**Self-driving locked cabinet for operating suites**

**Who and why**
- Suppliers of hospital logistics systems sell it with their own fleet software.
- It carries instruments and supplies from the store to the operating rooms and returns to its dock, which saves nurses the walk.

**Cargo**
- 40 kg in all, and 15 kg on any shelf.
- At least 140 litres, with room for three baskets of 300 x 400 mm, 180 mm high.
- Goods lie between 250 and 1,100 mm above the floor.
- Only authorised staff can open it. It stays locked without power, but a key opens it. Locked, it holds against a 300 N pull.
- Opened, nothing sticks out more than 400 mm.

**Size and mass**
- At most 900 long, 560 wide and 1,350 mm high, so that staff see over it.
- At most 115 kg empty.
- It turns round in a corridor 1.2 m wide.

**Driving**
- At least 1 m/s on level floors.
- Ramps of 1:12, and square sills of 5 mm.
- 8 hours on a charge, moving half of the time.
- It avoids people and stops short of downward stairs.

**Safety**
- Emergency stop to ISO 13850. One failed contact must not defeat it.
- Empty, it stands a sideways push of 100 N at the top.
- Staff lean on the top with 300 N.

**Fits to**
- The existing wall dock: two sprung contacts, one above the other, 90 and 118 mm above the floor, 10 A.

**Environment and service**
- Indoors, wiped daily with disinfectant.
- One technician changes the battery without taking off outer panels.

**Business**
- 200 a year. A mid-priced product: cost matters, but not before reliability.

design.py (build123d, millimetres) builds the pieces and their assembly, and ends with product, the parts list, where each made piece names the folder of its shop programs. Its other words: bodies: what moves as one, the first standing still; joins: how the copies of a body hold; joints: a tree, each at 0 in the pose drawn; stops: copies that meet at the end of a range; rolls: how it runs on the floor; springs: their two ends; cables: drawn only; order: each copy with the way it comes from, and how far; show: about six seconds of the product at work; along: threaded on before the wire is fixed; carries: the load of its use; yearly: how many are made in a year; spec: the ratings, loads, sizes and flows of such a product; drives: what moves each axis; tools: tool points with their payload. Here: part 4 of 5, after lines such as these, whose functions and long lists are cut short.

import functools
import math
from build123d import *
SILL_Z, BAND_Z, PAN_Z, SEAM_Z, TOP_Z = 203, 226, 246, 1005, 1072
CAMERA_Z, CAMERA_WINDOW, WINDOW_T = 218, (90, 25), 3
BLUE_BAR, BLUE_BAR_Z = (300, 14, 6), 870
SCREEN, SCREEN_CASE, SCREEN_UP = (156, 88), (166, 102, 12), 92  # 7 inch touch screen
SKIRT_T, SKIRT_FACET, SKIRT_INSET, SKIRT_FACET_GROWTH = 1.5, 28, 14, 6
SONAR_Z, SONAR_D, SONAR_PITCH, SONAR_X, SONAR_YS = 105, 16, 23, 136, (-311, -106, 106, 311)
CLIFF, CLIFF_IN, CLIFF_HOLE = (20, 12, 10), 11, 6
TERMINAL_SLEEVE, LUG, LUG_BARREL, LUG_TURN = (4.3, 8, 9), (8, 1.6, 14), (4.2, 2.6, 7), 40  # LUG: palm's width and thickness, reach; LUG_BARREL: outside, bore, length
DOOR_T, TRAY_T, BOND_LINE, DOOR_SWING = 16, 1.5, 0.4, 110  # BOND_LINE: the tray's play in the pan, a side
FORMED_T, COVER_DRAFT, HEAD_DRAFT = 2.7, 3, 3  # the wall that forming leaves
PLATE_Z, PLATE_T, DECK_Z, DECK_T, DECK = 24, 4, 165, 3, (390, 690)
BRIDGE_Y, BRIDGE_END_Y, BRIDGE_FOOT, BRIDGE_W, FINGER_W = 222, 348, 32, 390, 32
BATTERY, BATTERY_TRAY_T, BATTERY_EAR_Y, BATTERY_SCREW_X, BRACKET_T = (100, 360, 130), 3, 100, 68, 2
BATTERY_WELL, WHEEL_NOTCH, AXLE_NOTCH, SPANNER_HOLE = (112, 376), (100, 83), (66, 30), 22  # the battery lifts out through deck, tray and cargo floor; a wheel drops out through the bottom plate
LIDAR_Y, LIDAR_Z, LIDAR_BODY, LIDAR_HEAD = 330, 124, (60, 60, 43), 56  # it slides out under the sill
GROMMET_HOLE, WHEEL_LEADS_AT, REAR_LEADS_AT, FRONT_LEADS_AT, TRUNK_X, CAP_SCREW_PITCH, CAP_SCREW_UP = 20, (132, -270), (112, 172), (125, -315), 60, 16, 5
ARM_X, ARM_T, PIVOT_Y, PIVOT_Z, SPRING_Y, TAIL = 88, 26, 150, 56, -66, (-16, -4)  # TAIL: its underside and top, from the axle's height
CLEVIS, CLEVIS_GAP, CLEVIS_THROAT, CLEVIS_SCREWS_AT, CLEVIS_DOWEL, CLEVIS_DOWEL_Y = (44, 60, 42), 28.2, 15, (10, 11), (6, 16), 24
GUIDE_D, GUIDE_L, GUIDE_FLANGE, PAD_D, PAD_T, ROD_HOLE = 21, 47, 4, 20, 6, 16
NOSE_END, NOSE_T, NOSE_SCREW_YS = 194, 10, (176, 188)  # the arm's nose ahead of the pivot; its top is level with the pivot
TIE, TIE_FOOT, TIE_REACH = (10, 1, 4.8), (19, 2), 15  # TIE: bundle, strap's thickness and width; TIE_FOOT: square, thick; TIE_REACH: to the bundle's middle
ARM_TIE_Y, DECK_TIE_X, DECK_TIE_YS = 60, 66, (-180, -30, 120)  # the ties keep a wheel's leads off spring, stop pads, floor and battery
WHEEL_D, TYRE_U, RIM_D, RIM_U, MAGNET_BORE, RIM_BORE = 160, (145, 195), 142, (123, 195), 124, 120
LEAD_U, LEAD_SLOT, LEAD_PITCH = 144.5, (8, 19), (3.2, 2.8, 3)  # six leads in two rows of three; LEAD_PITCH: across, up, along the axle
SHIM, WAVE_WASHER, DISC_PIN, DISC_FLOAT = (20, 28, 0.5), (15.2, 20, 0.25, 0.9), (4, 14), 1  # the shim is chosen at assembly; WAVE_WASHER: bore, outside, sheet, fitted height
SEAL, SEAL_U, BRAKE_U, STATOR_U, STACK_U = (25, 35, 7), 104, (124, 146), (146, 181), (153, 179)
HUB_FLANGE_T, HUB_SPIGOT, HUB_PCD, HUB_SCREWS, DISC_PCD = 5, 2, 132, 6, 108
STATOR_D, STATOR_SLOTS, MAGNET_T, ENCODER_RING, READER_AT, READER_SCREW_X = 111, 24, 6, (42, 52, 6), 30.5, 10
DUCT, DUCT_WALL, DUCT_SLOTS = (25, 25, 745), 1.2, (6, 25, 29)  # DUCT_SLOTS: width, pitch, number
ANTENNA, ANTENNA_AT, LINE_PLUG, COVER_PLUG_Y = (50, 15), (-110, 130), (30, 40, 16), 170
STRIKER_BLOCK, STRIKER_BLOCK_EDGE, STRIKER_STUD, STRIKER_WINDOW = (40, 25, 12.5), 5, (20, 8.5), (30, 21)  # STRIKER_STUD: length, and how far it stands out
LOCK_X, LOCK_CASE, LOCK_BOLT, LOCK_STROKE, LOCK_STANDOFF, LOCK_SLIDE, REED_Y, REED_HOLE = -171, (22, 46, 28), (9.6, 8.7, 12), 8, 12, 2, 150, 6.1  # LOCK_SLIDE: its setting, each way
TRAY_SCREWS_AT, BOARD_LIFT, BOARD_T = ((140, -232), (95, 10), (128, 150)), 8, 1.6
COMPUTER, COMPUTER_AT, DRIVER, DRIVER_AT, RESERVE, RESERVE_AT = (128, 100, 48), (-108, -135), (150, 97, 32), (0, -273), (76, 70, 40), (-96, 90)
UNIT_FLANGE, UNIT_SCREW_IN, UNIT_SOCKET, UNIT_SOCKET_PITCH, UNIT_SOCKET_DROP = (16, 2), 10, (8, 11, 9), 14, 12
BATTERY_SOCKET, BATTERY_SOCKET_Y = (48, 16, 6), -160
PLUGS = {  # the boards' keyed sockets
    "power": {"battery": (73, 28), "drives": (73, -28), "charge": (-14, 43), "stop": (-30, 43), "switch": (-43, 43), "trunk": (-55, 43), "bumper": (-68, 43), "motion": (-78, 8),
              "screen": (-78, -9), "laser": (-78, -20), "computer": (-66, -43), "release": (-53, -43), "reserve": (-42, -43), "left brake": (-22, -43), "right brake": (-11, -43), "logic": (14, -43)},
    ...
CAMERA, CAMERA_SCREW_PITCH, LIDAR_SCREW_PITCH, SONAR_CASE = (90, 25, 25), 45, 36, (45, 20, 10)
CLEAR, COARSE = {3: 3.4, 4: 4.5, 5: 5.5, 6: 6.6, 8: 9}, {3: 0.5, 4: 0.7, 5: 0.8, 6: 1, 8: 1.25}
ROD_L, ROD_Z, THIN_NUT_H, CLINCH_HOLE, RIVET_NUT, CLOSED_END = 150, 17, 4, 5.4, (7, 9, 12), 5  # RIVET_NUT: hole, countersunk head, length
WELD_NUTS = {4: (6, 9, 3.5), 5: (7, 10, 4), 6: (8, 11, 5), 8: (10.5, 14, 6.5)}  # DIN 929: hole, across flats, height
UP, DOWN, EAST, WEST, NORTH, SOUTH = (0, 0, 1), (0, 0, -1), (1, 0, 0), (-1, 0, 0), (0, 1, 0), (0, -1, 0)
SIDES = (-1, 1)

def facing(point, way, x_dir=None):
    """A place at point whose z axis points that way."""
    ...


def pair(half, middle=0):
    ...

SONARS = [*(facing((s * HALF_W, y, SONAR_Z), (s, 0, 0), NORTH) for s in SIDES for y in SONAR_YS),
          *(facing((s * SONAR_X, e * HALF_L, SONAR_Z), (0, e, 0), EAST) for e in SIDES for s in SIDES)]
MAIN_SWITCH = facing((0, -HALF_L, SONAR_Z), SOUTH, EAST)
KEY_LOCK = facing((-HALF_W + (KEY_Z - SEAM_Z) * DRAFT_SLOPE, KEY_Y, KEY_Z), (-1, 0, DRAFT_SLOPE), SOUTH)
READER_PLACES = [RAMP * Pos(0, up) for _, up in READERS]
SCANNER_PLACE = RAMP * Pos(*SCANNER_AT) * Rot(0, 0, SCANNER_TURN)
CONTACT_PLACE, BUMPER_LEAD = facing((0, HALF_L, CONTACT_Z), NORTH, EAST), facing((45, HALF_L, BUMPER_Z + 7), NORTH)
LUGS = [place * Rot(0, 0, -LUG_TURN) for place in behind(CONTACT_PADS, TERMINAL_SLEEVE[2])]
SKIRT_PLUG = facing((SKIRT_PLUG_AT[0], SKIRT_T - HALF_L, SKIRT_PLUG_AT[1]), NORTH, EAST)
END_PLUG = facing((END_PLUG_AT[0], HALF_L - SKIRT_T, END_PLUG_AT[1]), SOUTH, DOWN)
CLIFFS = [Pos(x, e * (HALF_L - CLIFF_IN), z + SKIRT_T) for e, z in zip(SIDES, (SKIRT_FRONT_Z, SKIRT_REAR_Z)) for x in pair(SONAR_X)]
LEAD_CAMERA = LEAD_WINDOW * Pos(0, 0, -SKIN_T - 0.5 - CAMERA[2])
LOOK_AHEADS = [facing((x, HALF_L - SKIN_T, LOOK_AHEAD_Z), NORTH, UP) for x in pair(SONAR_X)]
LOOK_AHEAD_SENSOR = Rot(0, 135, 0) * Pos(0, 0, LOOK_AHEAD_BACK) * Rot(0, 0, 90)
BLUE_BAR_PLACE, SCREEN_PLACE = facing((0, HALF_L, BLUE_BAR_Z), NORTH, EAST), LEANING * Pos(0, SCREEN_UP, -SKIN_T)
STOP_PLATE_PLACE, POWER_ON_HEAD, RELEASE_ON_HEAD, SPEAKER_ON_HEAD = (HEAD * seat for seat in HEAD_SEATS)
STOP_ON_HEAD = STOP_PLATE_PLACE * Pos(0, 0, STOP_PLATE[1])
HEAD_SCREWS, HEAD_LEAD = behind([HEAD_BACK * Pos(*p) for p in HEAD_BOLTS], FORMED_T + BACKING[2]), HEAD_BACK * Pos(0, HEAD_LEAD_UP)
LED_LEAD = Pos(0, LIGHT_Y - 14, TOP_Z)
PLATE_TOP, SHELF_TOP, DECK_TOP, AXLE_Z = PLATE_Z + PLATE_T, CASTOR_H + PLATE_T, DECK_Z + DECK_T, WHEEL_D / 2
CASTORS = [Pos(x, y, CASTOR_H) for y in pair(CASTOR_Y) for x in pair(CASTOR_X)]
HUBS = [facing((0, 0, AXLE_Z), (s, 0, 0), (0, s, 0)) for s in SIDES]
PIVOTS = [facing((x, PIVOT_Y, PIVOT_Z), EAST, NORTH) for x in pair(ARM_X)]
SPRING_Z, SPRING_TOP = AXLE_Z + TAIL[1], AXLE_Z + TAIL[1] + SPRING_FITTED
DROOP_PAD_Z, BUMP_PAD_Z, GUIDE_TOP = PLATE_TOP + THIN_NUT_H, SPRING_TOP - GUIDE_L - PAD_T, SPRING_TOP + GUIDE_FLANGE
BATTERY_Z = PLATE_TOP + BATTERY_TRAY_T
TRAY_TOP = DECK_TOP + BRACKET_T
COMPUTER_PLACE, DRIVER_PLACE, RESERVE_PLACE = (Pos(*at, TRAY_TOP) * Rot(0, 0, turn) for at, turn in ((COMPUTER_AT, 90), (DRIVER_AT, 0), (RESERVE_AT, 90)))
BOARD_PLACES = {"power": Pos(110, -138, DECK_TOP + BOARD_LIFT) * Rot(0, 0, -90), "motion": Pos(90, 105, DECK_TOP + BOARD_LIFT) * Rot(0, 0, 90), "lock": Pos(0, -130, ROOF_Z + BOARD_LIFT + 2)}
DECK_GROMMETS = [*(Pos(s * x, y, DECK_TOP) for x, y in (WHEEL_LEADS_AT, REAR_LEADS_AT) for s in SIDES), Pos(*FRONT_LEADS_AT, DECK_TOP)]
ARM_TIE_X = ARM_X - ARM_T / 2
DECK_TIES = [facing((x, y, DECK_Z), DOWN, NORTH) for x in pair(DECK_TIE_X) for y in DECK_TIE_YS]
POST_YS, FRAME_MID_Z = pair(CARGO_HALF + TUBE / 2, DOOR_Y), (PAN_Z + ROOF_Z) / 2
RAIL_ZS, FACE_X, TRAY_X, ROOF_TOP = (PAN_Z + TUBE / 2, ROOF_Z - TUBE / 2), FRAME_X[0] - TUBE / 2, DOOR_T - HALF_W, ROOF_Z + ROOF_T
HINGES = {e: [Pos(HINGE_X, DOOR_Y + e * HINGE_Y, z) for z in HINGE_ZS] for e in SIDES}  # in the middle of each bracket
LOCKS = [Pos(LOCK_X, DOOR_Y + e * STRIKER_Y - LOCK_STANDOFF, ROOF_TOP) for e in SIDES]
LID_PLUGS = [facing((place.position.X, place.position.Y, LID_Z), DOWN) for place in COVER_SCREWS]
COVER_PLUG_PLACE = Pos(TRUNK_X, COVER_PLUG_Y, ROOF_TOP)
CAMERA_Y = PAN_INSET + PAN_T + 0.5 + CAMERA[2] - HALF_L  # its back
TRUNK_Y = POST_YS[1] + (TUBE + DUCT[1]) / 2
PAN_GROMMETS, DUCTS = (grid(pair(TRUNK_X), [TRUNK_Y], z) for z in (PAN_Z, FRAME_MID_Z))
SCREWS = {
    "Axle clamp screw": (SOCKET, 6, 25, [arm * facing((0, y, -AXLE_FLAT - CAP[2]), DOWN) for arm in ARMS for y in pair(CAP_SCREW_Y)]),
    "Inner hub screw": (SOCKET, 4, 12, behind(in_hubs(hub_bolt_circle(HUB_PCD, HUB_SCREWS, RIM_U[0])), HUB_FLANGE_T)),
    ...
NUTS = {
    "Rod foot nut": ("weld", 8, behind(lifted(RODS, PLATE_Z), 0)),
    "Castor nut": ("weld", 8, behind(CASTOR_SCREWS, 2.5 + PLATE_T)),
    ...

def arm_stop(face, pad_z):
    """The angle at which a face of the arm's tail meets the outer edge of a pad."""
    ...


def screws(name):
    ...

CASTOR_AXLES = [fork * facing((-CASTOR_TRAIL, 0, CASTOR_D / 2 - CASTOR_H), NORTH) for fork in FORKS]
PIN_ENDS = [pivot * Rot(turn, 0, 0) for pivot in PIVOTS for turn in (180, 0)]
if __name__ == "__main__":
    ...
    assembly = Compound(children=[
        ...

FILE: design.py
        *screws("Tray screw"),  # Tray screw
        *screws("Base board screw"),  # Base board screw
        *screws("Lock board screw"),  # Lock board screw
        *screws("Bumper cap screw"),  # Bumper cap screw
        *screws("Contact screw"),  # Contact screw
        *screws("Terminal screw"),  # Terminal screw
        *screws("Contact block screw"),  # Contact block screw
        *screws("Skirt screw"),  # Skirt screw
        *screws("End panel screw"),  # End panel screw
        *screws("Camera screw"),  # Camera screw
        *screws("Camera bracket screw"),  # Camera bracket screw
        *screws("Cabinet bolt"),  # Cabinet bolt
        *screws("Skin peg"),  # Skin peg
        *screws("Liner screw"),  # Liner screw
        *screws("Hatch screw"),  # Hatch screw
        *screws("Rail screw"),  # Rail screw
        *screws("Hinge screw"),  # Hinge screw
        *screws("Leaf screw"),  # Leaf screw
        *screws("Handle screw"),  # Handle screw
        *screws("Lock screw"),  # Lock screw
        *screws("Skin screw"),  # Skin screw
        *screws("Side skin screw"),  # Side skin screw
        *screws("Head screw"),  # Head screw
        *screws("Ear screw"),  # Ear screw
        *screws("Cover screw"),  # Cover screw
    ])


# Words for the product's lists
def named(name, *numbers):
    return [f"{name}-{n}" for n in numbers or (1,)]


def every(name, count):
    return named(name, *range(1, count + 1))


def share(name, n, each):
    """The copies that belong to the nth side, door or unit."""
    return named(name, *range(each * (n - 1) + 1, each * n + 1))


def nth(n, *names):
    return [f"{name}-{n}" for name in names]


def coordinates(vector):
    return [round(v, 4) + 0 for v in vector]


def way_of(place, way=UP):
    return coordinates((place * Pos(way)).position - place.position)


def made(material, finish, *names):
    return {name: {"folder": name.lower().replace(" ", "_").replace("-", "_"), "material": material, "finish": finish} for name in names}


def bought(what, material, finish, grams, **more):
    return {"bought": what, "material": material, "finish": finish, "grams": grams, **more}


def thread(d, start, end, pitch=None, male=False):
    return {"male": male, "d": d, "pitch": pitch or COARSE[d], "from": list(start), "to": list(end)}


def tapped(d, points, z, depth):
    return [thread(d, (x, y, z), (x, y, z + depth)) for x, y in points]


def panel_thread(d, pitch, length, male=False):
    return [thread(d, (0, 0, 0), (0, 0, length), pitch, male)]


def join(how, base, *copies):
    return [[copy, base, how] for copy in copies]


def put(way, travel, *copies):
    return [{"put": list(copies), "from": coordinates(way), "travel": travel}]


def seated(copies, places, travel=50):
    """Brings copies in along the z axes of their places; those that come the same way share a step."""
    ways = [way_of(place) for place in places]
    return [{"put": [c for c, w in zip(copies, ways) if w == way], "from": way, "travel": travel} for k, way in enumerate(ways) if way not in ways[:k]]


def screw_in(name, n=1, of=1):
    """Drives the screws of that name, or the nth of so many equal shares of them."""
    places = SCREWS[name][3]
    each = len(places) // of
    return seated(share(name, n, each), places[each * (n - 1):each * n], SCREWS[name][2] + 10)


def all_nuts(*names):
    return [copy for name in names for copy in every(name, len(NUTS[name][2]))]


def set_nuts(*names):
    return [step for name in names for step in seated(all_nuts(name), NUTS[name][2], 20)]


def nut_piece(kind, d):
    if kind == "clinch":
        return {"bought": f"CLINCH M{d}"}
    if kind == "closed rivet":
        return bought(f"blind rivet nut M{d}, knurled, countersunk head, closed end, sheet 1.5-3.5, steel", "zinc steel", "zinc steel", 2.4, threads=tapped(d, [(0, 0)], 2 - RIVET_NUT[2] - CLOSED_END, RIVET_NUT[2] / 2 + CLOSED_END - 2))
    if kind == "rivet":
        return bought(f"blind rivet nut M{d}, knurled, countersunk head, sheet 1.5-3.5, steel", "zinc steel", "zinc steel", 1.7, threads=tapped(d, [(0, 0)], -RIVET_NUT[2], RIVET_NUT[2] / 2))
    return bought(f"hexagon weld nut DIN 929 M{d}", "mild steel", "black paint", {4: 1.3, 5: 1.7, 6: 2.5, 8: 5.3}[d], threads=tapped(d, [(0, 0)], -0.6, WELD_NUTS[d][2] + 0.6))


def aside(name, first, *steps):
    return [{"group": name, "steps": [{"put": [first]}, *sum(steps, [])]}]


def along(path, *copies):
    return [{"put": list(copies), "path": [list(move) for move in path]}]


def hinge(name, on, place, **more):
    return {"name": name, "type": "hinge", "on": on, "moves": name, "at": coordinates(place.position), "axis": way_of(place), **more}


def slide(name, place, way, stroke, **more):
    return {"name": name, "type": "slide", "on": "chassis", "moves": name, "at": coordinates(place.position), "axis": way_of(place, way), "range": [0, stroke], **more}


WHEEL_SIDES, DOORS = {1: "left", 2: "right"}, {1: "front", 2: "rear"}
DROOP, BUMP = arm_stop(TAIL[0], DROOP_PAD_Z + PAD_T), arm_stop(TAIL[1], BUMP_PAD_Z)
WHITE, BLUE, BLACK = "white paint", "#123a5e paint", "black paint"
CASTOR, BRAKE = "twin-wheel plate castor, swivelling, wheels 65 x 18 polyurethane, plate 77 x 67, sealed races, 75 kg", "spring-applied brake 10 N m, 24 V 12 W, bore 20, floating outer disc"
MOTOR, ENCODER = "frameless outer-rotor torque motor 124 x 26, 24 V 150 W, 8 N m, Hall sensors", "magnetic encoder ring and reader 52, bore 42, 4096 steps"
PUSH_BUTTON, STOP_BUTTON = "latching sealed push button 19 mm, NO, 5 A", "emergency stop switch 22 mm, mushroom 30 mm, latching, 2 NC, 10 A"
CAM_LOCK, SOLENOID_LOCK = "keyed cam lock M16 x 16, barrel with flats 13.5, cam 30, quarter turn", "solenoid bolt lock 12 V 12 W for 10 s, sprung shut, 8 mm stroke, slotted foot, with release eye and a switch that reports the bolt fully thrown"
HOLD_BUTTON = "momentary sealed push button 19 mm, flush, NO, 5 A"


def drive_module(n):
    side, out, back = WHEEL_SIDES[n], Vector(SIDES[n - 1], 0, 0), Vector(-SIDES[n - 1], 0, 0)
    one = lambda *names: nth(n, *names)
    ends = slice(2 * n - 2, 2 * n)
    return [*aside(f"{side} inner cover", *one("Inner hub cover"), put(back, 20, *one("Shaft seal")), put(out, 30, *one("Inner bearing inner ring", "Inner bearing outer ring")),
                   put(out, 20, *share("Brake disc pin", n, 3))),
            *aside(f"{side} rim", *one("Hub rim"), put(back, 70, *one("Magnet ring")), put(out, 60, *one("Tyre"))),
            *aside(f"{side} outer cover", *one("Outer hub cover"), put(back, 20, *one("Outer bearing inner ring", "Outer bearing outer ring")), put(back, 20, *one("Encoder ring"))),
            *aside(f"{side} arm", *one("Swing arm"), seated(share("Pivot bush", n, 2), PIN_ENDS[ends], 20), put(DOWN, 50, *one("Clevis")), put(out, 60, *one("Pivot pin")),
                   seated(share("Pivot circlip", n, 2), PIN_ENDS[ends], 10), put(DOWN, 20, *share("Clevis dowel", n, 2)), put(back, 20, *nth(len(DECK_TIES) + n, "Cable tie mount"))),
            *aside(f"{side} drive", *one("Axle"), put(out, 110, f"@{side} inner cover"), put(DOWN, 20, *one("Parallel key")), put(out, 90, *one("Brake body", "Brake disc")),
                   put(out, 70, *one("Stator")), put(out, 30, *one("Stator shim")), put(out, 30, *one("Stator circlip")), put(out, 20, *one("Bearing spring")), put(out, 30, *one("Encoder reader")), screw_in("Encoder screw", n, 2),
                   put(out, 90, f"@{side} rim"), screw_in("Inner hub screw", n, 2), put(out, 30, f"@{side} outer cover"), screw_in("Outer hub screw", n, 2),
                   put(back, 20, *one("Axle grommet")), put(UP, 150, f"@{side} arm"), put(DOWN, 80, *one("Axle clamp")), screw_in("Axle clamp screw", n, 2)),
            *put(UP, 180, f"@{side} drive"), *screw_in("Clevis screw", n, 2), *put(UP, 90, f"Stop pad-{n + 2}"),
            *put(UP, 110, *one("Spring")), *put(UP, 90, *one("Spring guide")), *put(UP, 20, *one("Preload washer")), *put(UP, 20, *one("Preload nut"))]


def castor_bridge(n):
    castors = [copy for part in ("Castor plate", "Castor fork", "Castor wheel") for copy in share(part, n, 2)]
    return [*aside(f"bridge {n}", f"Castor bridge-{n}", put(UP, 20, *share("Castor nut", n, 8)), set_nuts("End panel nut") if n == 2 else [],
                   put(DOWN, 100, *castors[0::2]), put(DOWN, 100, *castors[1::2]), screw_in("Castor screw", n, 2),
                   put(UP, 20, *share("Short post", n, 4)), screw_in("Short post screw", n, 2)), *put(UP, 200, f"@bridge {n}")]


def door(n):
    """The door is built with its hinges on, and hung by the brackets' screws."""
    name, bushes = DOORS[n].capitalize(), share("Hinge bush", n, 4)
    return [*aside(f"{DOORS[n]} handle", f"Handle-{n}", put(EAST, 10, *named("Small insert", *range(4 + 3 * n, 7 + 3 * n)))),
            *(aside("front pan", "Front door pan-1", put(EAST, 20, "Door corner-1")) if n == 1 else []),
            *aside(f"{DOORS[n]} door", f"{name} door tray-1", put(WEST, 20, *share("Hinge block", n, 2), f"Striker block-{n}"), put(EAST, 20, f"Door magnet-{n}"),
                   put(WEST, 30, "@front pan" if n == 1 else "Rear door pan-1"), put(WEST, 30, f"@{DOORS[n]} handle"), screw_in("Handle screw", n, 2), put(EAST, 20, f"Striker screw-{n}"), put(EAST, 20, f"Striker-{n}"),
                   put(EAST, 40, *share("Hinge leaf", n, 2)), put(EAST, 10, *share("Leaf washer", n, 4)), screw_in("Leaf screw", n, 2),
                   put(DOWN, 20, *bushes[0::2]), put(UP, 30, *share("Hinge friction ring", n, 2)), put(UP, 20, *bushes[1::2]),
                   put(EAST, 60, *share("Hinge bracket", n, 2)), put(UP, 60, *share("Hinge pin", n, 2), *share("Hinge stop pin", n, 2)), put(NORTH, 20, "Seam seal-1") if n == 1 else []),
            *put(WEST, 100, f"@{DOORS[n]} door"), *screw_in("Hinge screw", n, 2)]


def door_copies(n):
    name = DOORS[n].capitalize()
    return [f"{name} door pan-1", f"{name} door tray-1", *nth(n, "Handle", "Striker", "Striker block", "Striker screw", "Door magnet"), *share("Hinge leaf", n, 2), *share("Leaf screw", n, 4),
            *share("Hinge block", n, 2), *share("Hinge bush", n, 4), *share("Hinge friction ring", n, 2), *share("Leaf washer", n, 4), *share("Handle screw", n, 3), *share("Small insert", n + 2, 3),
            *(["Seam seal-1", "Door corner-1"] if n == 1 else [])]


def push_button(name, place):
    return put(way_of(place), 50, f"{name} body-1", f"{name} button-1") + put(way_of(place, DOWN), 40, f"{name} nut-1")


# Cable ways; each gives corners in the order in which the cable passes them
def lead(d, *corners, finish="black rubber", starts_on=("chassis", 0), radius=4):
    """A cable that is bent at a radius of so many diameters round its corners. starts_on: a moving body, and the bend at which the cable leaves it."""
    corners = [Vector(corner) for corner in corners]
    ways = [(b - a).normalized() for a, b in zip(corners, corners[1:])]
    stations = [(corners[0], ways[0])]
    for corner, before, after in zip(corners[1:], ways, ways[1:]):
        back = max(radius * d * math.tan(math.radians(before.get_angle(after) / 2)), 1)
        stations += [(corner - before * back, before), (corner + after * back, after)]
    stations.append((corners[-1], ways[-1]))
    body, bend = starts_on
    return {"d": d, "finish": finish, "through": [[body if k < 2 * bend else "chassis", coordinates(point), coordinates(way)] for k, (point, way) in enumerate(stations)]}


def on(place, *points):
    return [(place * Pos(*point)).position for point in points]


def from_board(board, name, z, pole=0, row=EAST):
    seat, = on(BOARD_PLACES[board] * Pos(Vector(row) * pole), (*PLUGS[board][name], BOARD_T))
    return [seat, (seat.X, seat.Y, z)]


def to_board(*plug):
    return from_board(*plug)[::-1]


def to_unit(unit, side, socket, reach, pole=0):
    """Straight into one of the five sockets on that side of the computer or the driver."""
    (w, _, h), place = unit
    x, y, z = side * (w + UNIT_SOCKET[0]) / 2, (socket - 2) * UNIT_SOCKET_PITCH + pole, h - UNIT_SOCKET_DROP
    return on(place, (x + side * reach, y, z), (x, y, z))


def to_computer(socket, z):
    """Over the reserve battery into the computer's rear side."""
    near, mouth = to_unit(PC, 1, socket, 20)
    return [(near.X, RESERVE_AT[1] - RESERVE[0] / 2 - 15, z), near, mouth]


def from_battery(x, z):
    return [(x, BATTERY_SOCKET_Y, BATTERY_Z + BATTERY[2] + BATTERY_SOCKET[2]), (x, BATTERY_SOCKET_Y, z)]


def up_through(grommet, off, low, high):
    x, y, _ = grommet.position + Vector(off)
    return [(x, y, low), (x, y, high)]


def wheel_lead(n, d, column, row, inside, onward, finish):
    """From inside the hub through slot and axle, tied along the arm to a loop at its pivot, tied back under the deck and up through it. column, row: its place in the axle's bore."""
    s, (across, up, apart), (exit_x, exit_y) = SIDES[n - 1], LEAD_PITCH, WHEEL_LEADS_AT
    x, y, u, aside_y, step = column * across / 2, row * up, STATOR_U[0] + 0.3 - row * apart, s * column * across / 2, row * across
    lane, deck_lane, z = ARM_TIE_X - TIE_REACH + aside_y, DECK_TIE_X + aside_y, WHEEL_LANE_Z - step
    hub = on(HUBS[n - 1], *((*point, u)[:3] for point in inside), (x, y, u), (x, y, lane))
    back = [(lane, PIVOT_Y - step, AXLE_Z + y), (deck_lane, PIVOT_Y - step, z), (deck_lane, exit_y + aside_y, z), (exit_x + step, exit_y + aside_y, z), (exit_x + step, exit_y + aside_y, Vector(onward[0]).Z)]
    return lead(d, *hub, *((s * x, y, z) for x, y, z in back), *onward, finish=finish, starts_on=(f"{WHEEL_SIDES[n]} arm", len(hub)), radius=3.2)


def wheel_leads(n):
    """Three single phase cores and the leads of Hall sensors, encoder and brake. They are threaded bare, and get their plugs afterwards."""
    s, x = SIDES[n - 1], LEAD_PITCH[0] / 2
    to_coils = lambda angle, column: [(39 * math.sin(math.radians(angle)), 39 * math.cos(math.radians(angle)), STACK_U[0] - 2), (column * x, 19)]
    brake_z = 224 if s < 0 else 210
    return [*(wheel_lead(n, 2.2, column, row, to_coils(angle, column), to_unit(DRIVE_UNIT, s, 2, 12, pole), "orange rubber") for column, row, angle, pole in ((-1, 0, -25, -3 * s), (1, 1, 44, 3 * s), (1, -1, 14, 0))),
            wheel_lead(n, 3, 1, 0, to_coils(29, 1), to_unit(DRIVE_UNIT, s, 2 + s, 12), "blue rubber"),
            wheel_lead(n, 3, -1, -1, [(0, READER_AT, STATOR_U[1]), (0, READER_AT), (-x, 19)], to_unit(DRIVE_UNIT, s, 2 - s, 12), "grey rubber"),
            wheel_lead(n, 3, -1, 1, [(-x, READER_AT + 6)], [(LANE_X + 2 * s, -LANE_Y - 20, brake_z), *to_board("power", f"{WHEEL_SIDES[n]} brake", brake_z)], "black rubber")]


def sonar_top(n, side):
    top, = on(SONARS[n - 1], (side * SONAR_PITCH / 2, 0, -SKIRT_T - SONAR_CASE[2] / 2))
    return [(top.X, top.Y, SONAR_Z + SONAR_CASE[1] / 2), (top.X, top.Y, SONAR_LANE_Z)]


def sonar_chain(start, *chain):
    """From a plug to the first sonar and on from one to the next, clipped along the skirt. chain: the sonars in their order, each with the end at which the bus comes in."""
    return [lead(3, *start, *sonar_top(*chain[0])[::-1], finish="grey rubber"),
            *(lead(3, *sonar_top(a, -end), *sonar_top(*b)[::-1], finish="grey rubber") for (a, end), b in zip(chain, chain[1:]))]


def above_skirt_plug(across, out, z):
    mouth, = on(SKIRT_PLUG, (across, -LINE_PLUG[1] / 2, out))
    return [mouth, (mouth.X, mouth.Y, z)]


def skirt_loop(across, z, high):
    """From the skirt's plug over the front bridge and up through the deck, with slack to draw the skirt out by 200 and reach the plug."""
    (x, y, low), (exit_x, exit_y, _) = on(SKIRT_PLUG, (across, LINE_PLUG[1] / 2, LINE_PLUG[2] / 2))[0], RIGHT_FRONT.position + Vector(across, 0)
    return [(x, y, low), (x, y, low - 18), (x, y + 28, low - 18), (x, y + 28, z), (x, -BRIDGE_Y - 15, z), (exit_x, -BRIDGE_Y - 15, z), (exit_x, exit_y, z), (exit_x, exit_y, high)]


def at_end_plug(end, pole, reach, out=0):
    """Straight out of the end panel's plug, toward the middle (end -1) or the corner (1). pole counts upward."""
    u, v, w = (1.5 - pole) * POLE_PITCH, end * LINE_PLUG[1] / 2, LINE_PLUG[2] / 2 + out
    return on(END_PLUG, (u, v, w), (u, v + end * reach, w))


def end_loop(pole, off, high):
    """From the end panel's plug over the rear bridge and up through the deck, with slack to draw the panel off by 150 and reach the plug."""
    mouth, corner = at_end_plug(1, pole, 18)
    z, (exit_x, exit_y, _) = SHELF_TOP + 8 + pole * POLE_PITCH, RIGHT_REAR.position + Vector(off)
    return [mouth, corner, *((x, y, z) for x, y in ((corner.X, BRIDGE_END_Y + 2), (corner.X, 290), (30, 280), (30, 240), (exit_x, 215), (exit_x, exit_y))), (exit_x, exit_y, high)]


def from_lug(n, pole):
    (_, _, reach), (d, _, _) = LUG, LUG_BARREL
    barrel, = on(LUGS[n], (reach, 0, d / 2))
    mouth, _ = at_end_plug(-1, pole, 0)
    return [barrel, (barrel.X + (barrel.Z - mouth.Z) / math.tan(math.radians(LUG_TURN)), barrel.Y, mouth.Z), mouth]


def to_look_ahead(n, side):
    return on(LOOK_AHEADS[n - 1] * LOOK_AHEAD_SENSOR, (side * CLIFF[0] / 4, 0, CLIFF[2] + 25), (side * CLIFF[0] / 4, 0, CLIFF[2]))


def into_head(x, y):
    return on(HEAD_LEAD, (x, y, -50), (x, y, 22))


def below_head(x, y, z):
    first, last = into_head(x, y)
    return [(first.X, first.Y, z), first, last]


def trunk(n, off, low, high):
    return up_through(PAN_GROMMETS[n], off, low, high)


def head_lead(d, name, off, z, pin, at_head, *onward, finish="black rubber"):
    """From the power board up the trunk to the cover's plug, and from there in a loop that lets the cover be lifted."""
    base, cover, bight, back = on(COVER_PLUG_PLACE * Pos(pin, 0, LINE_PLUG[2] / 2 + pin / 2), (0, LINE_PLUG[1] / 2), (0, -LINE_PLUG[1] / 2), (0, -140 - pin), (-60 - 2 * pin, -140 - pin))
    return [lead(d, *from_board("power", name, z), *trunk(1, off, z, base.Z), base + Vector(0, 20), base, finish=finish), lead(d, cover, bight, back, *below_head(*at_head, base.Z), *onward, finish=finish)]


def to_stem(place):
    return on(place, (0, 0, -40), (0, 0, -14))


def to_lock(n, z):
    return on(LOCKS[n - 1], (LOCK_CASE[0] / 2 + 30, -LOCK_CASE[1] / 2, z - ROOF_TOP), (LOCK_CASE[0] / 2, -LOCK_CASE[1] / 2, z - ROOF_TOP))


PC, DRIVE_UNIT, SONAR_LANE_Z, WHEEL_LANE_Z, ROOF_LANE_Z = (COMPUTER, COMPUTER_PLACE), (DRIVER, DRIVER_PLACE), 140, DECK_Z - TIE_REACH, 1020
LANE_X, LANE_Y = BATTERY_WELL[0] / 2 + 8, BATTERY_WELL[1] / 2 + 10  # only the battery's own leads pass over its well
LEFT_REAR, RIGHT_REAR, RIGHT_FRONT, POLE_PITCH = *DECK_GROMMETS[2:], 6.5
SONAR_FEET, DUCT_EXIT_Z = [Pos(0, 0, -SONAR_CASE[1] / 2) * place for place in SONARS[-len(CLIFFS):]], FRAME_MID_Z - 3 * DUCT_SLOTS[1] + 2
LOOK_AHEAD_EXIT_Z = FRAME_MID_Z + 5 * DUCT_SLOTS[1]

product = {
    "name": "Hospital delivery robot",
    "yearly": 200,
    "pieces": {
        **made("mild steel S235", BLACK, "Bottom plate", "Castor bridge"),
        **made("structural steel S355", BLACK, "Deck", "Bumper beam"),  # the loaded cabinet bends the deck to 170 MPa in a 2 g bump
        **made("mild steel S235", "zinc steel", "Axle clamp"),
        **made("steel DC01", "zinc steel", "Battery tray", "Battery clamp", "Laser bracket", "Camera bracket", "Camera yoke", "Look-ahead bracket", "Wire anchor"),
        **made("steel DC01", WHITE, "Skirt far side", "Skirt door side", "Skirt light end", "Skirt console end", "Slot floor"),
        **made("free-cutting steel 11SMnPb30", "zinc steel", "Long post", "Short post", "Riser"),
        **made("steel C45", "blackened steel", "Axle"),
        **made("spring steel", "blackened steel", "Spring", "Twist beam"),
        **made("stainless steel 303", "stainless steel", "Pivot pin", "Striker"),
        **made("stainless steel 304", "stainless steel", "Liner shell", "Liner lid", "Liner floor", "Shelf", "Rod tube"),
        **made("aluminium 6061-T6", "aluminium", "Swing arm", "Clevis", "Hub rim", "Inner hub cover", "Outer hub cover", "Hinge bracket", "Hinge leaf", "Hinge block", "Striker block", "Shelf rail"),
        **made("aluminium 6063-T6", WHITE, "Door post", "Far post", "Floor rail", "Long rail", "Cross rail"),
        **made("aluminium 5052-H32", "aluminium", "Electronics tray", "Floor hatch", "Head backing"),
        **made("aluminium 5052-H32", "yellow paint", "Stop plate"),
        **made("aluminium 5052-H32", WHITE, "Floor pan", "Roof plate", "Front skin", "Rear skin", "Side skin", "Front door pan", "Door corner", "Rear door pan", "Front door tray", "Rear door tray", "Head back"),
        **made("copper", "nickel", "Charging contact"),
        **made("ABS", WHITE, "Top cover", "Head"),
        **made("ABS", "white plastic", "Cover post", "Cover prop", "Ear block"),
        **made("ABS", BLUE, "Handle", "Front band", "Rear band"),
        **made("acrylic", "#123a5e plastic", "U trim", "Fascia", "Inlay"),
        **made("acrylic", "white plastic", "Tongue", "Diffuser", "Top panel"),
        **made("acrylic", "black plastic", "Camera window", "Look-ahead window", "Visor"),
        **made("acetal (POM)", "white plastic", "Spring guide"),
        **made("PA12", "white plastic", "Bumper cap"),
        **made("PA12", "black plastic", "Contact block"),
        **made("rubber NBR", "black rubber", "Stop pad"),
        **made("FR4", "green", "Power board", "Motion board", "Lock board"),
        **{name: {"bought": f"{standard} M{d}x{length}"} for name, (standard, d, length, _) in SCREWS.items()},
        "Skirt screw": {"bought": "ISO7380 M6x12", "finish": "blackened steel"},
        **{name: nut_piece(kind, d) for name, (kind, d, _) in NUTS.items()},
        "Spring rod": {"bought": f"ROD M8x{ROD_L}"}, "Rod nut": {"bought": "ISO4035 M8"}, "Preload washer": {"bought": "ISO7089 M8"}, "Preload nut": {"bought": "ISO7040 M8"}, "Head nut": {"bought": "ISO10511 M4"},
        "Small insert": {"bought": "INSERT M3x4"}, "Large insert": {"bought": "INSERT M4x8"},
        "Tray standoff": {"bought": "STANDOFF M3x8"}, "Roof standoff": {"bought": "STANDOFF M3x10"},
        "Door magnet": {"bought": "MAGNET 8x3"}, "Striker screw": {"bought": f"ROD M5x{STRIKER_STUD[0]}"},
        "Hinge friction ring": bought("tolerance ring for friction hinges 6 x 8 x 8, spring steel with a sliding layer, 0.2 N m", "stainless spring steel 301", "stainless steel", 0.4),
        "Leaf washer": bought("heavy washer DIN 7349 M4, 4.3 x 12 x 1.6, 200 HV, zinc steel", "steel C45", "zinc steel", 1.24),
        "Contact washer": bought("large or penny washer ISO7093 M4, 12 x 1, zinc steel", "mild steel", "zinc steel", 0.77),
        "Terminal sleeve": bought("brass spacer 4.3 x 8 x 9, tinned", "brass C360", "tin", 2.7),
        "Ring terminal": bought("bare ring terminal 2.5 mm2, M4", "copper, tinned", "tin", 1.2),
        "Terminal spring washer": bought("spring lock washer M4, DIN 127 B, 4.1 x 7.6 x 0.9", "zinc steel", "zinc steel", 0.19),
        "Bumper beam spacer": bought("steel spacer 9 x 16 x 20, zinc plated", "mild steel", "zinc steel", 22),
        "Clevis dowel": {"bought": "ISO2338 {}x{}".format(*CLEVIS_DOWEL)}, "Brake disc pin": {"bought": "ISO2338 {}x{}".format(*DISC_PIN)},
        "Hinge pin": bought("hardened dowel pin 6 m6 x 45, steel, ISO 8734", "hardened steel 100Cr6", "steel", 9.9),
        "Hinge stop pin": bought("hardened dowel pin 5 m6 x 45, steel, ISO 8734", "hardened steel 100Cr6", "steel", 6.9),
        "Inner bearing inner ring": {"bought": "BEARING 6004"}, "Inner bearing outer ring": {"bought": "BEARING 6004"},
        "Outer bearing inner ring": {"bought": "BEARING 6002"}, "Outer bearing outer ring": {"bought": "BEARING 6002"},
        "Castor plate": bought(CASTOR, "zinc steel", "zinc steel", 153),
        "Castor fork": bought(CASTOR, "zinc steel", "zinc steel", 240),
        "Castor wheel": bought(CASTOR, "rubber", "dark grey plastic", 150),
        "Grommet": bought("nylon snap bushing for a 20 mm hole, bore 17.5, 3 mm panel", "pa6", "black plastic", 1, flexible=True),
        "Cable tie mount": bought("stand-off cable tie mount 19 x 19, 10 high, self-adhesive, with releasable tie 4.8", "pa66", "black plastic", 1.2),
        "Wiring duct": bought("slotted wiring duct 25 x 25 with lid, self-adhesive", "PVC", "grey plastic", 95),
        "Axle grommet": bought("push-in rubber cable sleeve for a 12 mm seat, bore 10", "rubber", "black rubber", 1),
        "Pivot bush": bought("flanged composite bush 12 x 14 x 12, flange 20", "mild steel strip with sintered bronze and PTFE lining", "tin-plated steel", 4.88),
        "Pivot circlip": bought("shaft circlip DIN 471 12 x 1, groove 11.5 x 1.1", "spring steel", "blackened spring steel", 0.5, flexible=True),
        "Stator circlip": bought("shaft circlip DIN 471 20 x 1.2, groove 19 x 1.3", "spring steel", "blackened spring steel", 1.3, flexible=True),
        "Stator shim": bought("shim ring 20 x 28 x 0.5, steel, DIN 988", "steel strip, cold rolled", "steel", 1.2),
        "Bearing spring": bought("wave spring washer 15 x 20 x 0.25, for 15 mm shaft, 35 N", "spring steel", "bright steel", 0.3, flexible=True),
        "Parallel key": bought("parallel key DIN6885 A 6 x 6 x 45, steel C45", "steel C45", "steel", 12),
        "Shaft seal": bought("rotary shaft seal 25 x 35 x 7, type A, nbr", "rubber", "black rubber", 7),
        "Stator": bought(MOTOR, "electrical steel and copper", "copper", 1450, threads=tapped(3, [(x, READER_AT) for x in pair(READER_SCREW_X)], STATOR_U[1], -7)),
        "Magnet ring": bought(MOTOR, "steel with magnets", "steel", 430),
        "Brake body": bought(BRAKE, "steel", "blackened steel", 680),
        "Brake disc": bought(BRAKE, "steel with linings", "dark grey", 230),
        "Encoder reader": bought(ENCODER, "PBT", "black plastic", 6),
        "Encoder ring": bought(ENCODER, "steel", "steel", 30),
        "Tyre": bought("polyurethane tyre 160 x 50, bore 142, 80 Shore A", "rubber", "black rubber", 245),
        "Battery": bought("LiFePO4 battery pack 25.6 V 40 Ah with BMS protection, thermistor, CAN gauge and remote main switch input", "ABS case", "dark grey plastic", 10000),
        "Reserve battery": bought("LiFePO4 battery pack 25.6 V 1.5 Ah with BMS protection and thermistor", "ABS case", "dark grey plastic", 380),
        "Antenna": bought("Wi-Fi puck antenna 2.4 and 5 GHz, self-adhesive, with coaxial lead", "ABS", "black plastic", 30),
        **{name: bought("keyed in-line plug pair, 8 poles, 5 A, with self-adhesive holder", "pa66", "black plastic", 14) for name in ("Cover plug", "Skirt plug")},
        "End panel plug": bought("keyed in-line plug pair, 2 poles of 20 A and 6 of 5 A, with self-adhesive holder", "pa66", "black plastic", 18),
        "Cliff sensor": bought("time-of-flight cliff sensor, 2 m, 5 V 0.1 W, RS-485", "ABS", "black plastic", 3),
        "Computer": bought("fanless computer 12 V 25 W with Wi-Fi, Ethernet, USB and CAN", "aluminium", "black paint", 1100),
        "Motor driver": bought("dual servo motor driver 24 V, 10 A rated and 25 A peak an axis, CAN, separate logic supply, forward limit input", "aluminium", "black paint", 550),
        "Laser scanner": bought("laser scanner 270 degrees, 15 m, 12 V 3 W", "PC", "black plastic", 250, threads=tapped(4, [(x, 0) for x in pair(LIDAR_SCREW_PITCH / 2)], 0, 8)),
        "Depth camera": bought("stereo depth camera, USB, 5 V 2 W", "aluminium", "black paint", 75, threads=tapped(3, [(x, 0) for x in pair(CAMERA_SCREW_PITCH / 2)], 0, 6)),
        "Sonar pair": bought("ultrasonic sensor pair 40 kHz, 2 m, 5 V 0.1 W, RS-485", "ABS", "black plastic", 16),
        "Bumper switch edge": bought("rubber safety switch edge 26 x 15, self-adhesive, 8k2 end resistor", "rubber", "black rubber", 170),
        "Skirt washer": bought("large or penny washer ISO7093 M6, 18 x 1.6, blackened steel", "mild steel", "blackened steel", 2.8),
        "Shelf pin": bought("shelf support pin 5 x 16, steel, 15 kg", "mild steel", "nickel", 2.7),
        "Hinge bush": bought("flanged plain bush 6 x 8 x 10, flange 12, plastic", "filled pa6 with solid lubricant", "dark grey plastic", 0.4),
        "Door gasket": bought("hollow silicone D seal 10 x 12, 30 N a metre, self-adhesive, spliced frame", "silicone", "grey", 90),
        "Seam seal": bought("silicone lip seal, 8 wide, free lip 5 high, with a slip coat, 5 N a metre, self-adhesive", "silicone", "dark grey", 9),
        "Hatch seal": bought("hollow silicone edge seal 3 x 4, 30 N a metre, self-adhesive, spliced frame", "silicone", "grey", 18),
        "Slot floor spacer": bought("aluminium spacer 4.3 x 8 x 5", "aluminium", "aluminium", 0.5),
        "Hole plug": bought("hole plug 16 mm, flat head 20, panel 0.8 to 3.2", "pa66", "grey plastic", 0.95, flexible=True),
        "Clamp pad": bought("firm foam pad 80 x 44 x 13, self-adhesive", "foam", "black rubber", 7),
        "Reed switch": bought("reed switch 6 x 20, collared, NO, 0.5 A", "ABS", "white plastic", 2),
        "Door lock": bought(SOLENOID_LOCK, "steel", "zinc steel", 120),
        "Lock bolt": bought(SOLENOID_LOCK, "steel", "nickel", 18),
        "Touch screen": bought("touch screen 7 inch 800 x 480, 12 V 4 W", "glass and steel", "black plastic", 280),
        "Blue LED bar": bought("blue LED light bar 12 V 3 W", "PC", "#2038e0 plastic", 30),
        "LED strip": bought("white LED strip 12 V 2 W, 10 mm, polyurethane coated, self-adhesive", "TPU", "white plastic", 5),
        "Badge reader": bought("RFID badge reader 13.56 MHz, 5 V 0.5 W, panel mount", "PC", "black plastic", 20),
        "Fingerprint reader": bought("fingerprint reader 5 V 0.2 W, panel mount", "PC", "#0c1c58 plastic", 8),
        "Code scanner": bought("bar code scanner 5 V 1 W, panel mount", "PC", "black plastic", 15),
        "Speaker": bought("voice loudspeaker 40 mm, 8 ohm, 1 W", "zinc steel", "zinc steel", 11),
        **{f"{name} {part}": piece for name, unit, finish in (("Main switch", PUSH_BUTTON, BLACK), ("Power switch", PUSH_BUTTON, "stainless steel"), ("Brake release", HOLD_BUTTON, BLUE)) for part, piece in (
            ("body", bought(unit, "stainless steel 304", finish, 21.6, threads=panel_thread(19, 1, -16, True))),
            ("button", bought(unit, "stainless steel 304", finish, 3.6)),
            ("nut", bought(unit, "nickel brass", "nickel", 4.2, threads=panel_thread(19, 1, 3))))},
        "Emergency stop body": bought(STOP_BUTTON, "pa6", "yellow plastic", 14, threads=panel_thread(22, 1.5, -13, True)),
        "Emergency stop head": bought(STOP_BUTTON, "pa6", "red plastic", 9),
        "Emergency stop nut": bought(STOP_BUTTON, "pa6", "grey plastic", 4, threads=panel_thread(22, 1.5, -6)),
        "Emergency stop contacts": bought(STOP_BUTTON, "pa6", "grey plastic", 28),
        "Release lock barrel": bought(CAM_LOCK, "zinc die-cast", "chrome", 11.6, threads=panel_thread(16, 1, -16, True)),
        "Release lock plug": bought(CAM_LOCK, "zinc die-cast", "zinc steel", 9),

        "Release lock cam": bought(CAM_LOCK, "zinc steel", "zinc steel", 7.5),
        "Release lock nut": bought(CAM_LOCK, "zinc steel", "zinc steel", 2.2, threads=panel_thread(16, 1, 2.5)),
        "Release key": bought(CAM_LOCK, "brass", "nickel", 7),
    },
    "bodies": {
        "chassis": ["Bottom plate-1"],
        **{f"{side} arm": [*nth(n, "Swing arm", "Axle clamp", "Axle", "Parallel key", "Brake body", "Stator", "Stator shim", "Stator circlip", "Bearing spring", "Encoder reader",
                                "Inner bearing inner ring", "Outer bearing inner ring", "Axle grommet"),
                           *share("Pivot bush", n, 2), *share("Axle clamp screw", n, 2), *share("Twist beam screw", n, 2), *share("Encoder screw", n, 2),
                           *nth(len(DECK_TIES) + n, "Cable tie mount")] for n, side in WHEEL_SIDES.items()},
        **{f"{side} wheel": [*nth(n, "Hub rim", "Inner hub cover", "Outer hub cover", "Tyre", "Magnet ring", "Brake disc", "Encoder ring", "Shaft seal", "Inner bearing outer ring", "Outer bearing outer ring"),
                             *share("Brake disc pin", n, 3), *share("Inner hub screw", n, HUB_SCREWS), *share("Outer hub screw", n, HUB_SCREWS)] for n, side in WHEEL_SIDES.items()},
        **{f"castor {part} {n}": [f"Castor {part}-{n}"] for part in ("fork", "wheel") for n in (1, 2, 3, 4)},
        **{f"{end} door": door_copies(n) for n, end in DOORS.items()},
        **{f"{end} bolt": [f"Lock bolt-{n}"] for n, end in DOORS.items()},
        "stop button": ["Emergency stop head-1"], "brake release": ["Brake release button-1"], "power switch": ["Power switch button-1"], "main switch": ["Main switch button-1"],
        "release key": ["Release lock plug-1", "Release lock cam-1", "Release key-1"],
    },
    "joins": [
        *(j for n in WHEEL_SIDES for j in (
            *join("press", f"Swing arm-{n}", *share("Pivot bush", n, 2)), *join("clamp", f"Axle-{n}", f"Axle clamp-{n}"), *join("press", f"Axle-{n}", f"Axle grommet-{n}"),
            *join("press", f"Inner hub cover-{n}", *nth(n, "Inner bearing outer ring", "Shaft seal"), *share("Brake disc pin", n, 3)), *join("press", f"Outer hub cover-{n}", f"Outer bearing outer ring-{n}"),
            *join("glue", f"Hub rim-{n}", *nth(n, "Magnet ring", "Tyre")), *join("glue", f"Outer hub cover-{n}", f"Encoder ring-{n}"),
            *join("press", f"Clevis-{n}", *share("Clevis dowel", n, 2)), *join("press", f"Rod tube-{n}", *named("Stop pad", n, n + 2)),
            *join("glue", f"Swing arm-{n}", *nth(len(DECK_TIES) + n, "Cable tie mount")))),
        *join("glue", "Deck-1", *every("Cable tie mount", len(DECK_TIES))),
        *join("snap", "Deck-1", *every("Grommet", 5)), *join("snap", "Floor pan-1", *named("Grommet", 6, 7)), *join("snap", "Head back-1", "Grommet-8"),
        *join("weld", "Bottom plate-1", *all_nuts("Rod foot nut", "Bridge nut", "Skirt nut", "Battery nut")), *join("weld", "Deck-1", *all_nuts("Deck nut")),
        *join("weld", "Bumper beam-1", *all_nuts("Bumper beam nut")), *join("weld", "Front door pan-1", "Door corner-1"),
        *(j for n in (1, 2) for j in join("weld", f"Castor bridge-{n}", *share("Castor nut", n, 8))), *join("weld", "Castor bridge-2", *all_nuts("End panel nut")),
        *join("glue", "Battery clamp-1", "Clamp pad-1"), *join("press", "Head backing-1", *all_nuts("Backing nut")), *join("snap", "Liner lid-1", *every("Hole plug", len(LID_PLUGS))),
        *join("press", "Camera bracket-1", *all_nuts("Camera bracket nut")), *join("press", "Floor pan-1", *all_nuts("Peg nut")),
        *join("press", "Electronics tray-1", *every("Tray standoff", 10), *all_nuts("Unit nut")), *join("press", "Roof plate-1", *every("Roof standoff", 6), *all_nuts("Roof nut")),
        *join("glue", "Roof plate-1", *every("Reed switch", 2), "Antenna-1", "Cover plug-1"),
        *(j for n in (1, 2) for tube_name, nut, each in (("Door post", "Hinge nut", 4), ("Door post", "Liner nut", 3), ("Far post", "Side skin nut", 3), ("Floor rail", "Hatch nut", 3))
          for j in join("crimp", f"{tube_name}-{n}", *share(nut, n, each))),
        *join("weld", "Skirt light end-1", "Skirt door side-1", "Skirt far side-1"),
        *join("glue", "Skirt door side-1", *share("Sonar pair", 1, 4)), *join("glue", "Skirt far side-1", *share("Sonar pair", 2, 4)),
        *join("glue", "Skirt light end-1", *share("Sonar pair", 5, 2), *share("Cliff sensor", 1, 2), "Skirt plug-1"),
        *join("glue", "Skirt console end-1", *share("Sonar pair", 6, 2), *share("Cliff sensor", 2, 2), "Bumper switch edge-1", "End panel plug-1"),
        *(j for n in (1, 2) for j in join("glue", f"Look-ahead bracket-{n}", f"Cliff sensor-{n + 4}", "Rear skin-1")),
        *(j for n, holder in enumerate(("Bumper cap-1", "Bumper cap-2", "Contact block-1"), 1) for j in join("press", holder, *share("Small insert", n, 2))),
        # the frame is TIG welded, and its beads are dressed flush where liner and skins lie; the tubes are drawn without weld chamfers
        *join("weld", "Floor pan-1", *every("Door post", 2), *every("Far post", 2), *every("Floor rail", 2), *every("Cross rail", 2)),
        *join("weld", "Roof plate-1", *every("Door post", 2), *every("Long rail", 2), *share("Cross rail", 2, 2)),
        *(j for n in (1, 2) for k, post in enumerate(("Door post", "Far post")) for j in join("weld", f"{post}-{n}", *nth(k + 1, "Floor rail", "Long rail"), *named("Cross rail", n, n + 2))),
        *(j for rail in named("Cross rail", 2, 4) for j in join("glue", rail, *every("Wiring duct", 2))),
        *join("weld", "Liner shell-1", "Liner lid-1", "Liner floor-1"), *join("glue", "Door gasket-1", "Liner shell-1", "Liner lid-1", "Liner floor-1"),
        *join("glue", "Liner floor-1", "Hatch seal-1"), *join("glue", "Front door pan-1", "Seam seal-1"),
        *([f"Shelf-{n}", pin, "rests"] for n in (1, 2) for pin in share("Shelf pin", n, 4)),
        *(j for n in (1, 2, 3, 4) for j in join("rests", f"Shelf rail-{n}", *named("Shelf pin", n, n + 4))),  # a slip fit, kept in by the shelf
        *(j for n in (1, 2, 3, 4) for j in join("press", f"Hinge bracket-{n}", *nth(n, "Hinge pin", "Hinge stop pin")) + join("press", f"Hinge leaf-{n}", *share("Hinge bush", n, 2), f"Hinge friction ring-{n}")),
        *(j for n, end in DOORS.items() for j in (
            *join("glue", f"{end.capitalize()} door tray-1", f"{end.capitalize()} door pan-1", *nth(n, "Door magnet", "Striker block"), *share("Hinge block", n, 2)),
            *join("glue", f"{end.capitalize()} door pan-1", f"Striker block-{n}", *share("Hinge block", n, 2)),
            *join("press", f"Handle-{n}", *share("Small insert", n + 2, 3)))),
        *join("glue", "Floor pan-1", "Front band-1", "Rear band-1", "Camera window-1"), *join("glue", "Rear skin-1", "Touch screen-1", "Blue LED bar-1", "Camera yoke-1", "Camera window-2", *every("Look-ahead window", 2)),
        *join("glue", "Top cover-1", *every("Cover post", 4), *every("Cover prop", 4), "Wire anchor-1", "U trim-1", "Tongue-1", "LED strip-1", "Top panel-1", "Fascia-1", "Badge reader-1", "Fingerprint reader-1", "Code scanner-1"),
        *join("glue", "LED strip-1", "Diffuser-1"), *join("glue", "Top panel-1", "Inlay-1"), *join("glue", "U trim-1", "Visor-1"), *join("glue", "Head-1", *every("Ear block", 2), "Speaker-1"),
        *(j for n in (1, 2) for j in join("press", f"Ear block-{n}", *share("Large insert", n, 2))), *([f"Large insert-{n + 4}", f"Cover post-{n}", "press"] for n in (1, 2, 3, 4)),
    ],
    "joints": [
        *(hinge(f"{side} arm", "chassis", PIVOTS[n - 1], range=[BUMP, DROOP]) for n, side in WHEEL_SIDES.items()),
        *(hinge(f"{side} wheel", f"{side} arm", facing((SIDES[n - 1] * sum(TYRE_U) / 2, 0, AXLE_Z), EAST)) for n, side in WHEEL_SIDES.items()),
        *(hinge(f"castor fork {n}", "chassis", place) for n, place in enumerate(CASTORS, 1)),
        *(hinge(f"castor wheel {n}", f"castor fork {n}", place) for n, place in enumerate(CASTOR_AXLES, 1)),
        *(slide(f"{end} bolt", LOCKS[n - 1], SOUTH, LOCK_STROKE) for n, end in DOORS.items()),
        *(hinge(f"{end} door", "chassis", facing(HINGES[SIDES[n - 1]][0].position, (0, 0, -SIDES[n - 1])), range=[0, DOOR_SWING], after={f"{end} bolt": LOCK_STROKE},
                holds_by=nth(2 * n, "Hinge friction ring", "Hinge pin")) for n, end in DOORS.items()),
        slide("stop button", STOP_ON_HEAD, DOWN, 5, holds_by=["Emergency stop body-1", "Emergency stop head-1"]),
        slide("brake release", RELEASE_ON_HEAD, DOWN, 2.5), slide("power switch", POWER_ON_HEAD, DOWN, 2.5), slide("main switch", MAIN_SWITCH, DOWN, 2.5),
        hinge("release key", "chassis", KEY_LOCK, range=[0, 90], holds_by="hand"),
    ],
    "stops": [
        *({"joint": f"{side} arm", "at": at, "between": [f"Swing arm-{n}", f"Stop pad-{n + more}"]} for n, side in WHEEL_SIDES.items() for at, more in ((DROOP, 0), (BUMP, 2))),
        *({"joint": f"{end} door", "at": DOOR_SWING, "between": nth(2 * n, "Hinge leaf", "Hinge stop pin")} for n, end in DOORS.items()),
    ],
    "springs": [
        *({"copy": f"Spring-{n}", "from": [f"{side} arm", [SIDES[n - 1] * ARM_X, SPRING_Y, SPRING_Z]], "to": ["chassis", [SIDES[n - 1] * ARM_X, SPRING_Y, SPRING_TOP]]} for n, side in WHEEL_SIDES.items()),
        {"copy": "Twist beam-1", "from": ["left arm", [-ARM_X, NOSE_SCREW_YS[0], PIVOT_Z]], "to": ["right arm", [ARM_X, NOSE_SCREW_YS[0], PIVOT_Z]]},
    ],
    "drives": [
        *({"joint": f"{side} wheel", "by": nth(n, "Stator", "Magnet ring"), "rated": 8, "peak": 20, "speed": 860, "brake": True} for n, side in WHEEL_SIDES.items()),
        *({"joint": f"{end} bolt", "by": nth(n, "Door lock", "Lock bolt"), "rated": 10, "peak": 25, "speed": 100} for n, end in DOORS.items()),
    ],
    # Rails
    #   25.6 V battery rail: LiFePO4 pack, 40 A fuse on the power board; two single cores of 4 mm2. The main switch in the skirt opens the BMS's own switch, and so makes the pack's socket dead.
    #     The contacts charge it at 10 A through an ideal diode and a 15 A fuse, also when it is flat or the robot is off; the diode keeps the contacts dead away from the dock.
    #   25.6 V drive rail: 20 A rated, 50 A for a second, behind two 40 A relays in series. Each channel of the stop button feeds one coil. K1 closes first and charges the driver
    #     through 47 ohm and a small relay on the other channel, then K2. The motion board reads both channels and the voltage behind each relay, and tries each relay alone at every start.
    #     A pressed bumper or a cut bumper lead drops the stop relays and closes the brakes. The motion board can mute a pressed one for 3 s to back away; meanwhile it holds the driver's forward limit input.
    #   25.6 V brake rail: 1.1 A, 2 A fuse, apart from the drive rail. Its only feed comes through two relays in series, one on each stop channel, so either channel alone applies the brakes.
    #     The release on the head closes these relays only while it is held, the stop button is out and K2 is open, and it then keeps K2 open. With a flat pack it draws on the reserve battery.
    #   25.6 V logic rail: 0.2 A, 1 A fuse, for the driver's logic, which reads the encoders through a stop.
    #   12 V computer rail: converter on the power board, 5 A; the computer with its cameras takes 2.5 A, the screen 0.33 A and the laser scanner 0.25 A, each by a lead of its own, the last two behind 1 A fuses.
    #   12 V control rail: converter on the power board, 3 A, for motion board, lock board, locks and lights. The power switch enables both converters; with brakes and logic they share a 7.5 A fuse.
    #   5 V and 3.3 V: made on the motion board (1 A, sonars and cliff sensors) and on the lock board (1 A, readers and loudspeaker).
    # Drivers and inputs
    #   hub motors: motor driver, 10 A rated and 25 A peak each; three orange FEP cores of 1.5 mm2 through the axle       Hall sensors: motor driver; blue lead, 5 x 0.08 mm2
    #   encoders: motor driver; grey lead through the axle, 6 x 0.08 mm2       brakes: power board; black lead through the axle, 2 x 0.25 mm2
    #   stop button, power switch, brake release: power board; up the trunk behind the rear skin, through the cover's plug
    #   bumper, charging contacts (two cores of 2.5 mm2 on ring terminals): power board; through the end panel's plug and the deck       main switch: the pack; through the skirt's plug and the deck
    #   sonars, cliff sensors: RS-485 from the motion board, plugged at each sensor; one lead through the skirt's plug, one through the end panel's, and one up the trunk to the two that look ahead
    #   laser scanner, two cameras, screen, antenna: computer; one data lead each, and a red supply lead from the power board for scanner and screen
    #   solenoid locks with their bolt switches (four cores), reed switches, lights, readers, loudspeaker: lock board; one lead each over the roof plate, with slack to lift the top cover
    #   CAN joins computer, motion board, motor driver, lock board and the pack's BMS, which gives the state of charge. There is no fan.
    "cables": [
        *(cable for pole, z, finish in ((-3.6, 214, "red rubber"), (3.6, 219, "black rubber")) for cable in (
            lead(4, *from_battery(12 - pole, z), *to_board("power", "battery", z, pole), finish=finish),
            lead(4, *from_board("power", "drives", z - 8, pole), (122 - pole, -208, z - 8), *to_unit(DRIVE_UNIT, 1, 4, 43 - pole, 0.6 * pole), finish=finish))),
        *(cable for n, pole, y, high, finish in ((1, 1, -2.5, 231, "black rubber"), (0, 2, 2.5, 236, "red rubber")) for cable in (
            lead(3.5, *from_lug(n, pole), finish=finish), lead(3.5, *end_loop(pole, (4, y), high), *to_board("power", "charge", high, -y), finish=finish))),
        lead(3, *above_skirt_plug(0, 12, 134), *on(MAIN_SWITCH, (0, 29, -65), (0, 0, -65), (0, 0, -37))), lead(3, *skirt_loop(-3, 106, 233), *from_battery(-18, 233)[::-1]),
        lead(3, *from_battery(-8, 238), (LANE_X, BATTERY_SOCKET_Y, 238), *to_board("motion", "battery", 238), finish="violet rubber"),
        *(lead(2, *on(RESERVE_PLACE, (-2 * pole, 0, RESERVE[2]), (-2 * pole, 0, z - TRAY_TOP)), (-LANE_X, LANE_Y, z), (LANE_X - 4, LANE_Y, z), *to_board("power", "reserve", z, pole), finish=finish)
          for pole, z, finish in ((-1.25, 231.5, "red rubber"), (1.25, 234, "black rubber"))),
        lead(3, *from_board("power", "logic", 218), (LANE_X + 6, -LANE_Y - 40, 218), (-104, -LANE_Y - 40, 218), *to_unit(DRIVE_UNIT, -1, 4, 25)),
        lead(4, *from_board("power", "computer", 229), (LANE_X - 4, -LANE_Y - 10, 229), (-30, -LANE_Y - 20, 229), *to_unit(PC, -1, 0, 18)),
        lead(6, *from_board("power", "motion", 203), *to_board("motion", "power", 203)),
        lead(3, *from_board("motion", "driver", 199), (165, 60, 199), (165, -240, 206), (105, -293, 216), *to_unit(DRIVE_UNIT, 1, 0, 26), finish="violet rubber"),
        lead(3, *from_board("motion", "computer", 206), (124, LANE_Y + 8, 206), (-80, LANE_Y + 8, 213), *to_computer(0, 213), finish="violet rubber"),
        *wheel_leads(1), *wheel_leads(2),
        lead(3, *skirt_loop(3, 112, 225), *to_board("motion", "skirt", 225), finish="grey rubber"),
        *sonar_chain(above_skirt_plug(-8, 5, SONAR_LANE_Z), (9, 1), *((n, -1) for n in (1, 2, 3, 4))), *sonar_chain(above_skirt_plug(8, 5, SONAR_LANE_Z), (10, -1), *((n, -1) for n in (5, 6, 7, 8))),
        lead(3, *end_loop(3, (-4, 3), 197), *to_board("motion", "end panel", 197), finish="grey rubber"),
        *(cable for out, first in ((-3, (12, -1)), (4, (11, 1))) for mouth, corner in [at_end_plug(-1, 3, 14, out)] for cable in sonar_chain([mouth, corner, (corner.X, corner.Y, SONAR_LANE_Z)], first)),
        *(lead(3, foot, (foot.X, foot.Y, cliff.position.Z + CLIFF[2]), finish="grey rubber") for sonar, cliff in zip(SONAR_FEET, CLIFFS) for foot in on(sonar, (0, 0, -SKIRT_T - SONAR_CASE[2] / 2))),
        lead(3, *on(BUMPER_LEAD, (0, 0, 0), (0, 0, -13.5)), at_end_plug(-1, 0, 0, 4)[0]), lead(3, *end_loop(0, (-4, -3), 209), *to_board("power", "bumper", 209)),
        lead(3, (12, LIDAR_Y - LIDAR_BODY[1] / 2, 150), (12, 270, 150), *up_through(RIGHT_REAR, (0, 6.5), 138, 240), *to_board("power", "laser", 240), finish="red rubber"),
        lead(5, (0, LIDAR_Y - LIDAR_BODY[1] / 2, 150), (0, 270, 150), *up_through(LEFT_REAR, (0, 0), 138, 238), *to_computer(4, 238), finish="blue rubber"),
        lead(4, (-CAMERA[0] / 2, CAMERA_Y - CAMERA[2] / 2, CAMERA_Z), (-122, CAMERA_Y - CAMERA[2] / 2, CAMERA_Z), *to_unit(PC, -1, 3, 30)),

        lead(5, *to_computer(1, 218)[::-1], *trunk(0, (4, 0), 218, ROOF_LANE_Z), *on(SCREEN_PLACE, (TRUNK_X, 20, -SCREEN_CASE[2]))),
        lead(3, *from_board("power", "screen", 232), (LANE_X + 6, LANE_Y + 14, 232), *trunk(0, (2, -5.5), 229, ROOF_LANE_Z + 14), *on(SCREEN_PLACE, (TRUNK_X - 14, 34, -SCREEN_CASE[2])), finish="red rubber"),
        lead(3, *from_board("motion", "look-ahead", 204), (LANE_X + 30, LANE_Y + 24, 204), *trunk(0, (2.5, 5.5), 208, LOOK_AHEAD_EXIT_Z), (-100, TRUNK_Y + 5.5, LOOK_AHEAD_EXIT_Z), *to_look_ahead(1, -1), finish="grey rubber"),
        lead(3, *to_look_ahead(1, 1)[::-1], *to_look_ahead(2, -1), finish="grey rubber"),
        lead(4, *to_computer(3, 222)[::-1], *trunk(0, (-3, 4), 222, DUCT_EXIT_Z), (-105, TRUNK_Y + 4, DUCT_EXIT_Z), *on(LEAD_CAMERA, (-63, -105, CAMERA[2] / 2), (-63, 0, CAMERA[2] / 2), (-CAMERA[0] / 2, 0, CAMERA[2] / 2))),
        lead(3, *to_computer(2, 227)[::-1], *trunk(0, (-3, -4), 227, ROOF_TOP + 7), (ANTENNA_AT[0], ANTENNA_AT[1] + ANTENNA[0] / 2, ROOF_TOP + 7)),
        lead(3, *from_board("motion", "cabinet", 207), *trunk(1, (-5.5, 0), 207, 1024), (32, 0, 1034), *to_board("lock", "bus", 1034), finish="violet rubber"),
        lead(4, *from_board("power", "trunk", 213), *trunk(1, (-1, 5), 213, 1030), (36, 0, 1040), *to_board("lock", "supply", 1040), finish="red rubber"),
        *head_lead(4, "stop", (5, 1), 218, 8, (-1.5, -4), *on(STOP_ON_HEAD, (0, 10, -35)), finish="yellow rubber"),
        *head_lead(3, "switch", (1, -5), 223, 0, (2, 4.5), *on(POWER_ON_HEAD, (0, 0, -62), (0, 0, -37))),
        *head_lead(3, "release", (-3.5, -4.5), 227, -8, (5.5, 0), *on(RELEASE_ON_HEAD, (0, 0, -70), (0, 0, -37))),
        lead(3, *from_board("lock", "speaker", 1029), (-60, 90, 1029), *below_head(-5.5, 0, 1029), *on(SPEAKER_ON_HEAD, (0, 0, -50), (0, 0, -FORMED_T - 5.5))),
        lead(3, *from_board("lock", "blue bar", 1025), (16, TRUNK_Y, 1025), (0, TRUNK_Y, BLUE_BAR_Z), BLUE_BAR_PLACE.position),
        lead(3, *from_board("lock", "strip", 1035), (60, -330, 1035), *on(LED_LEAD, (0, 0, 1035 - TOP_Z), (0, 0, 0))),
        *(lead(3, *from_board("lock", name, z), (*bight, z), *to_stem(place))
          for name, z, bight, place in (("badge", 1046, (-70, 120), READER_PLACES[0]), ("finger", 1038, (-50, 110), READER_PLACES[1]), ("scanner", 1052, (160, 60), SCANNER_PLACE))),
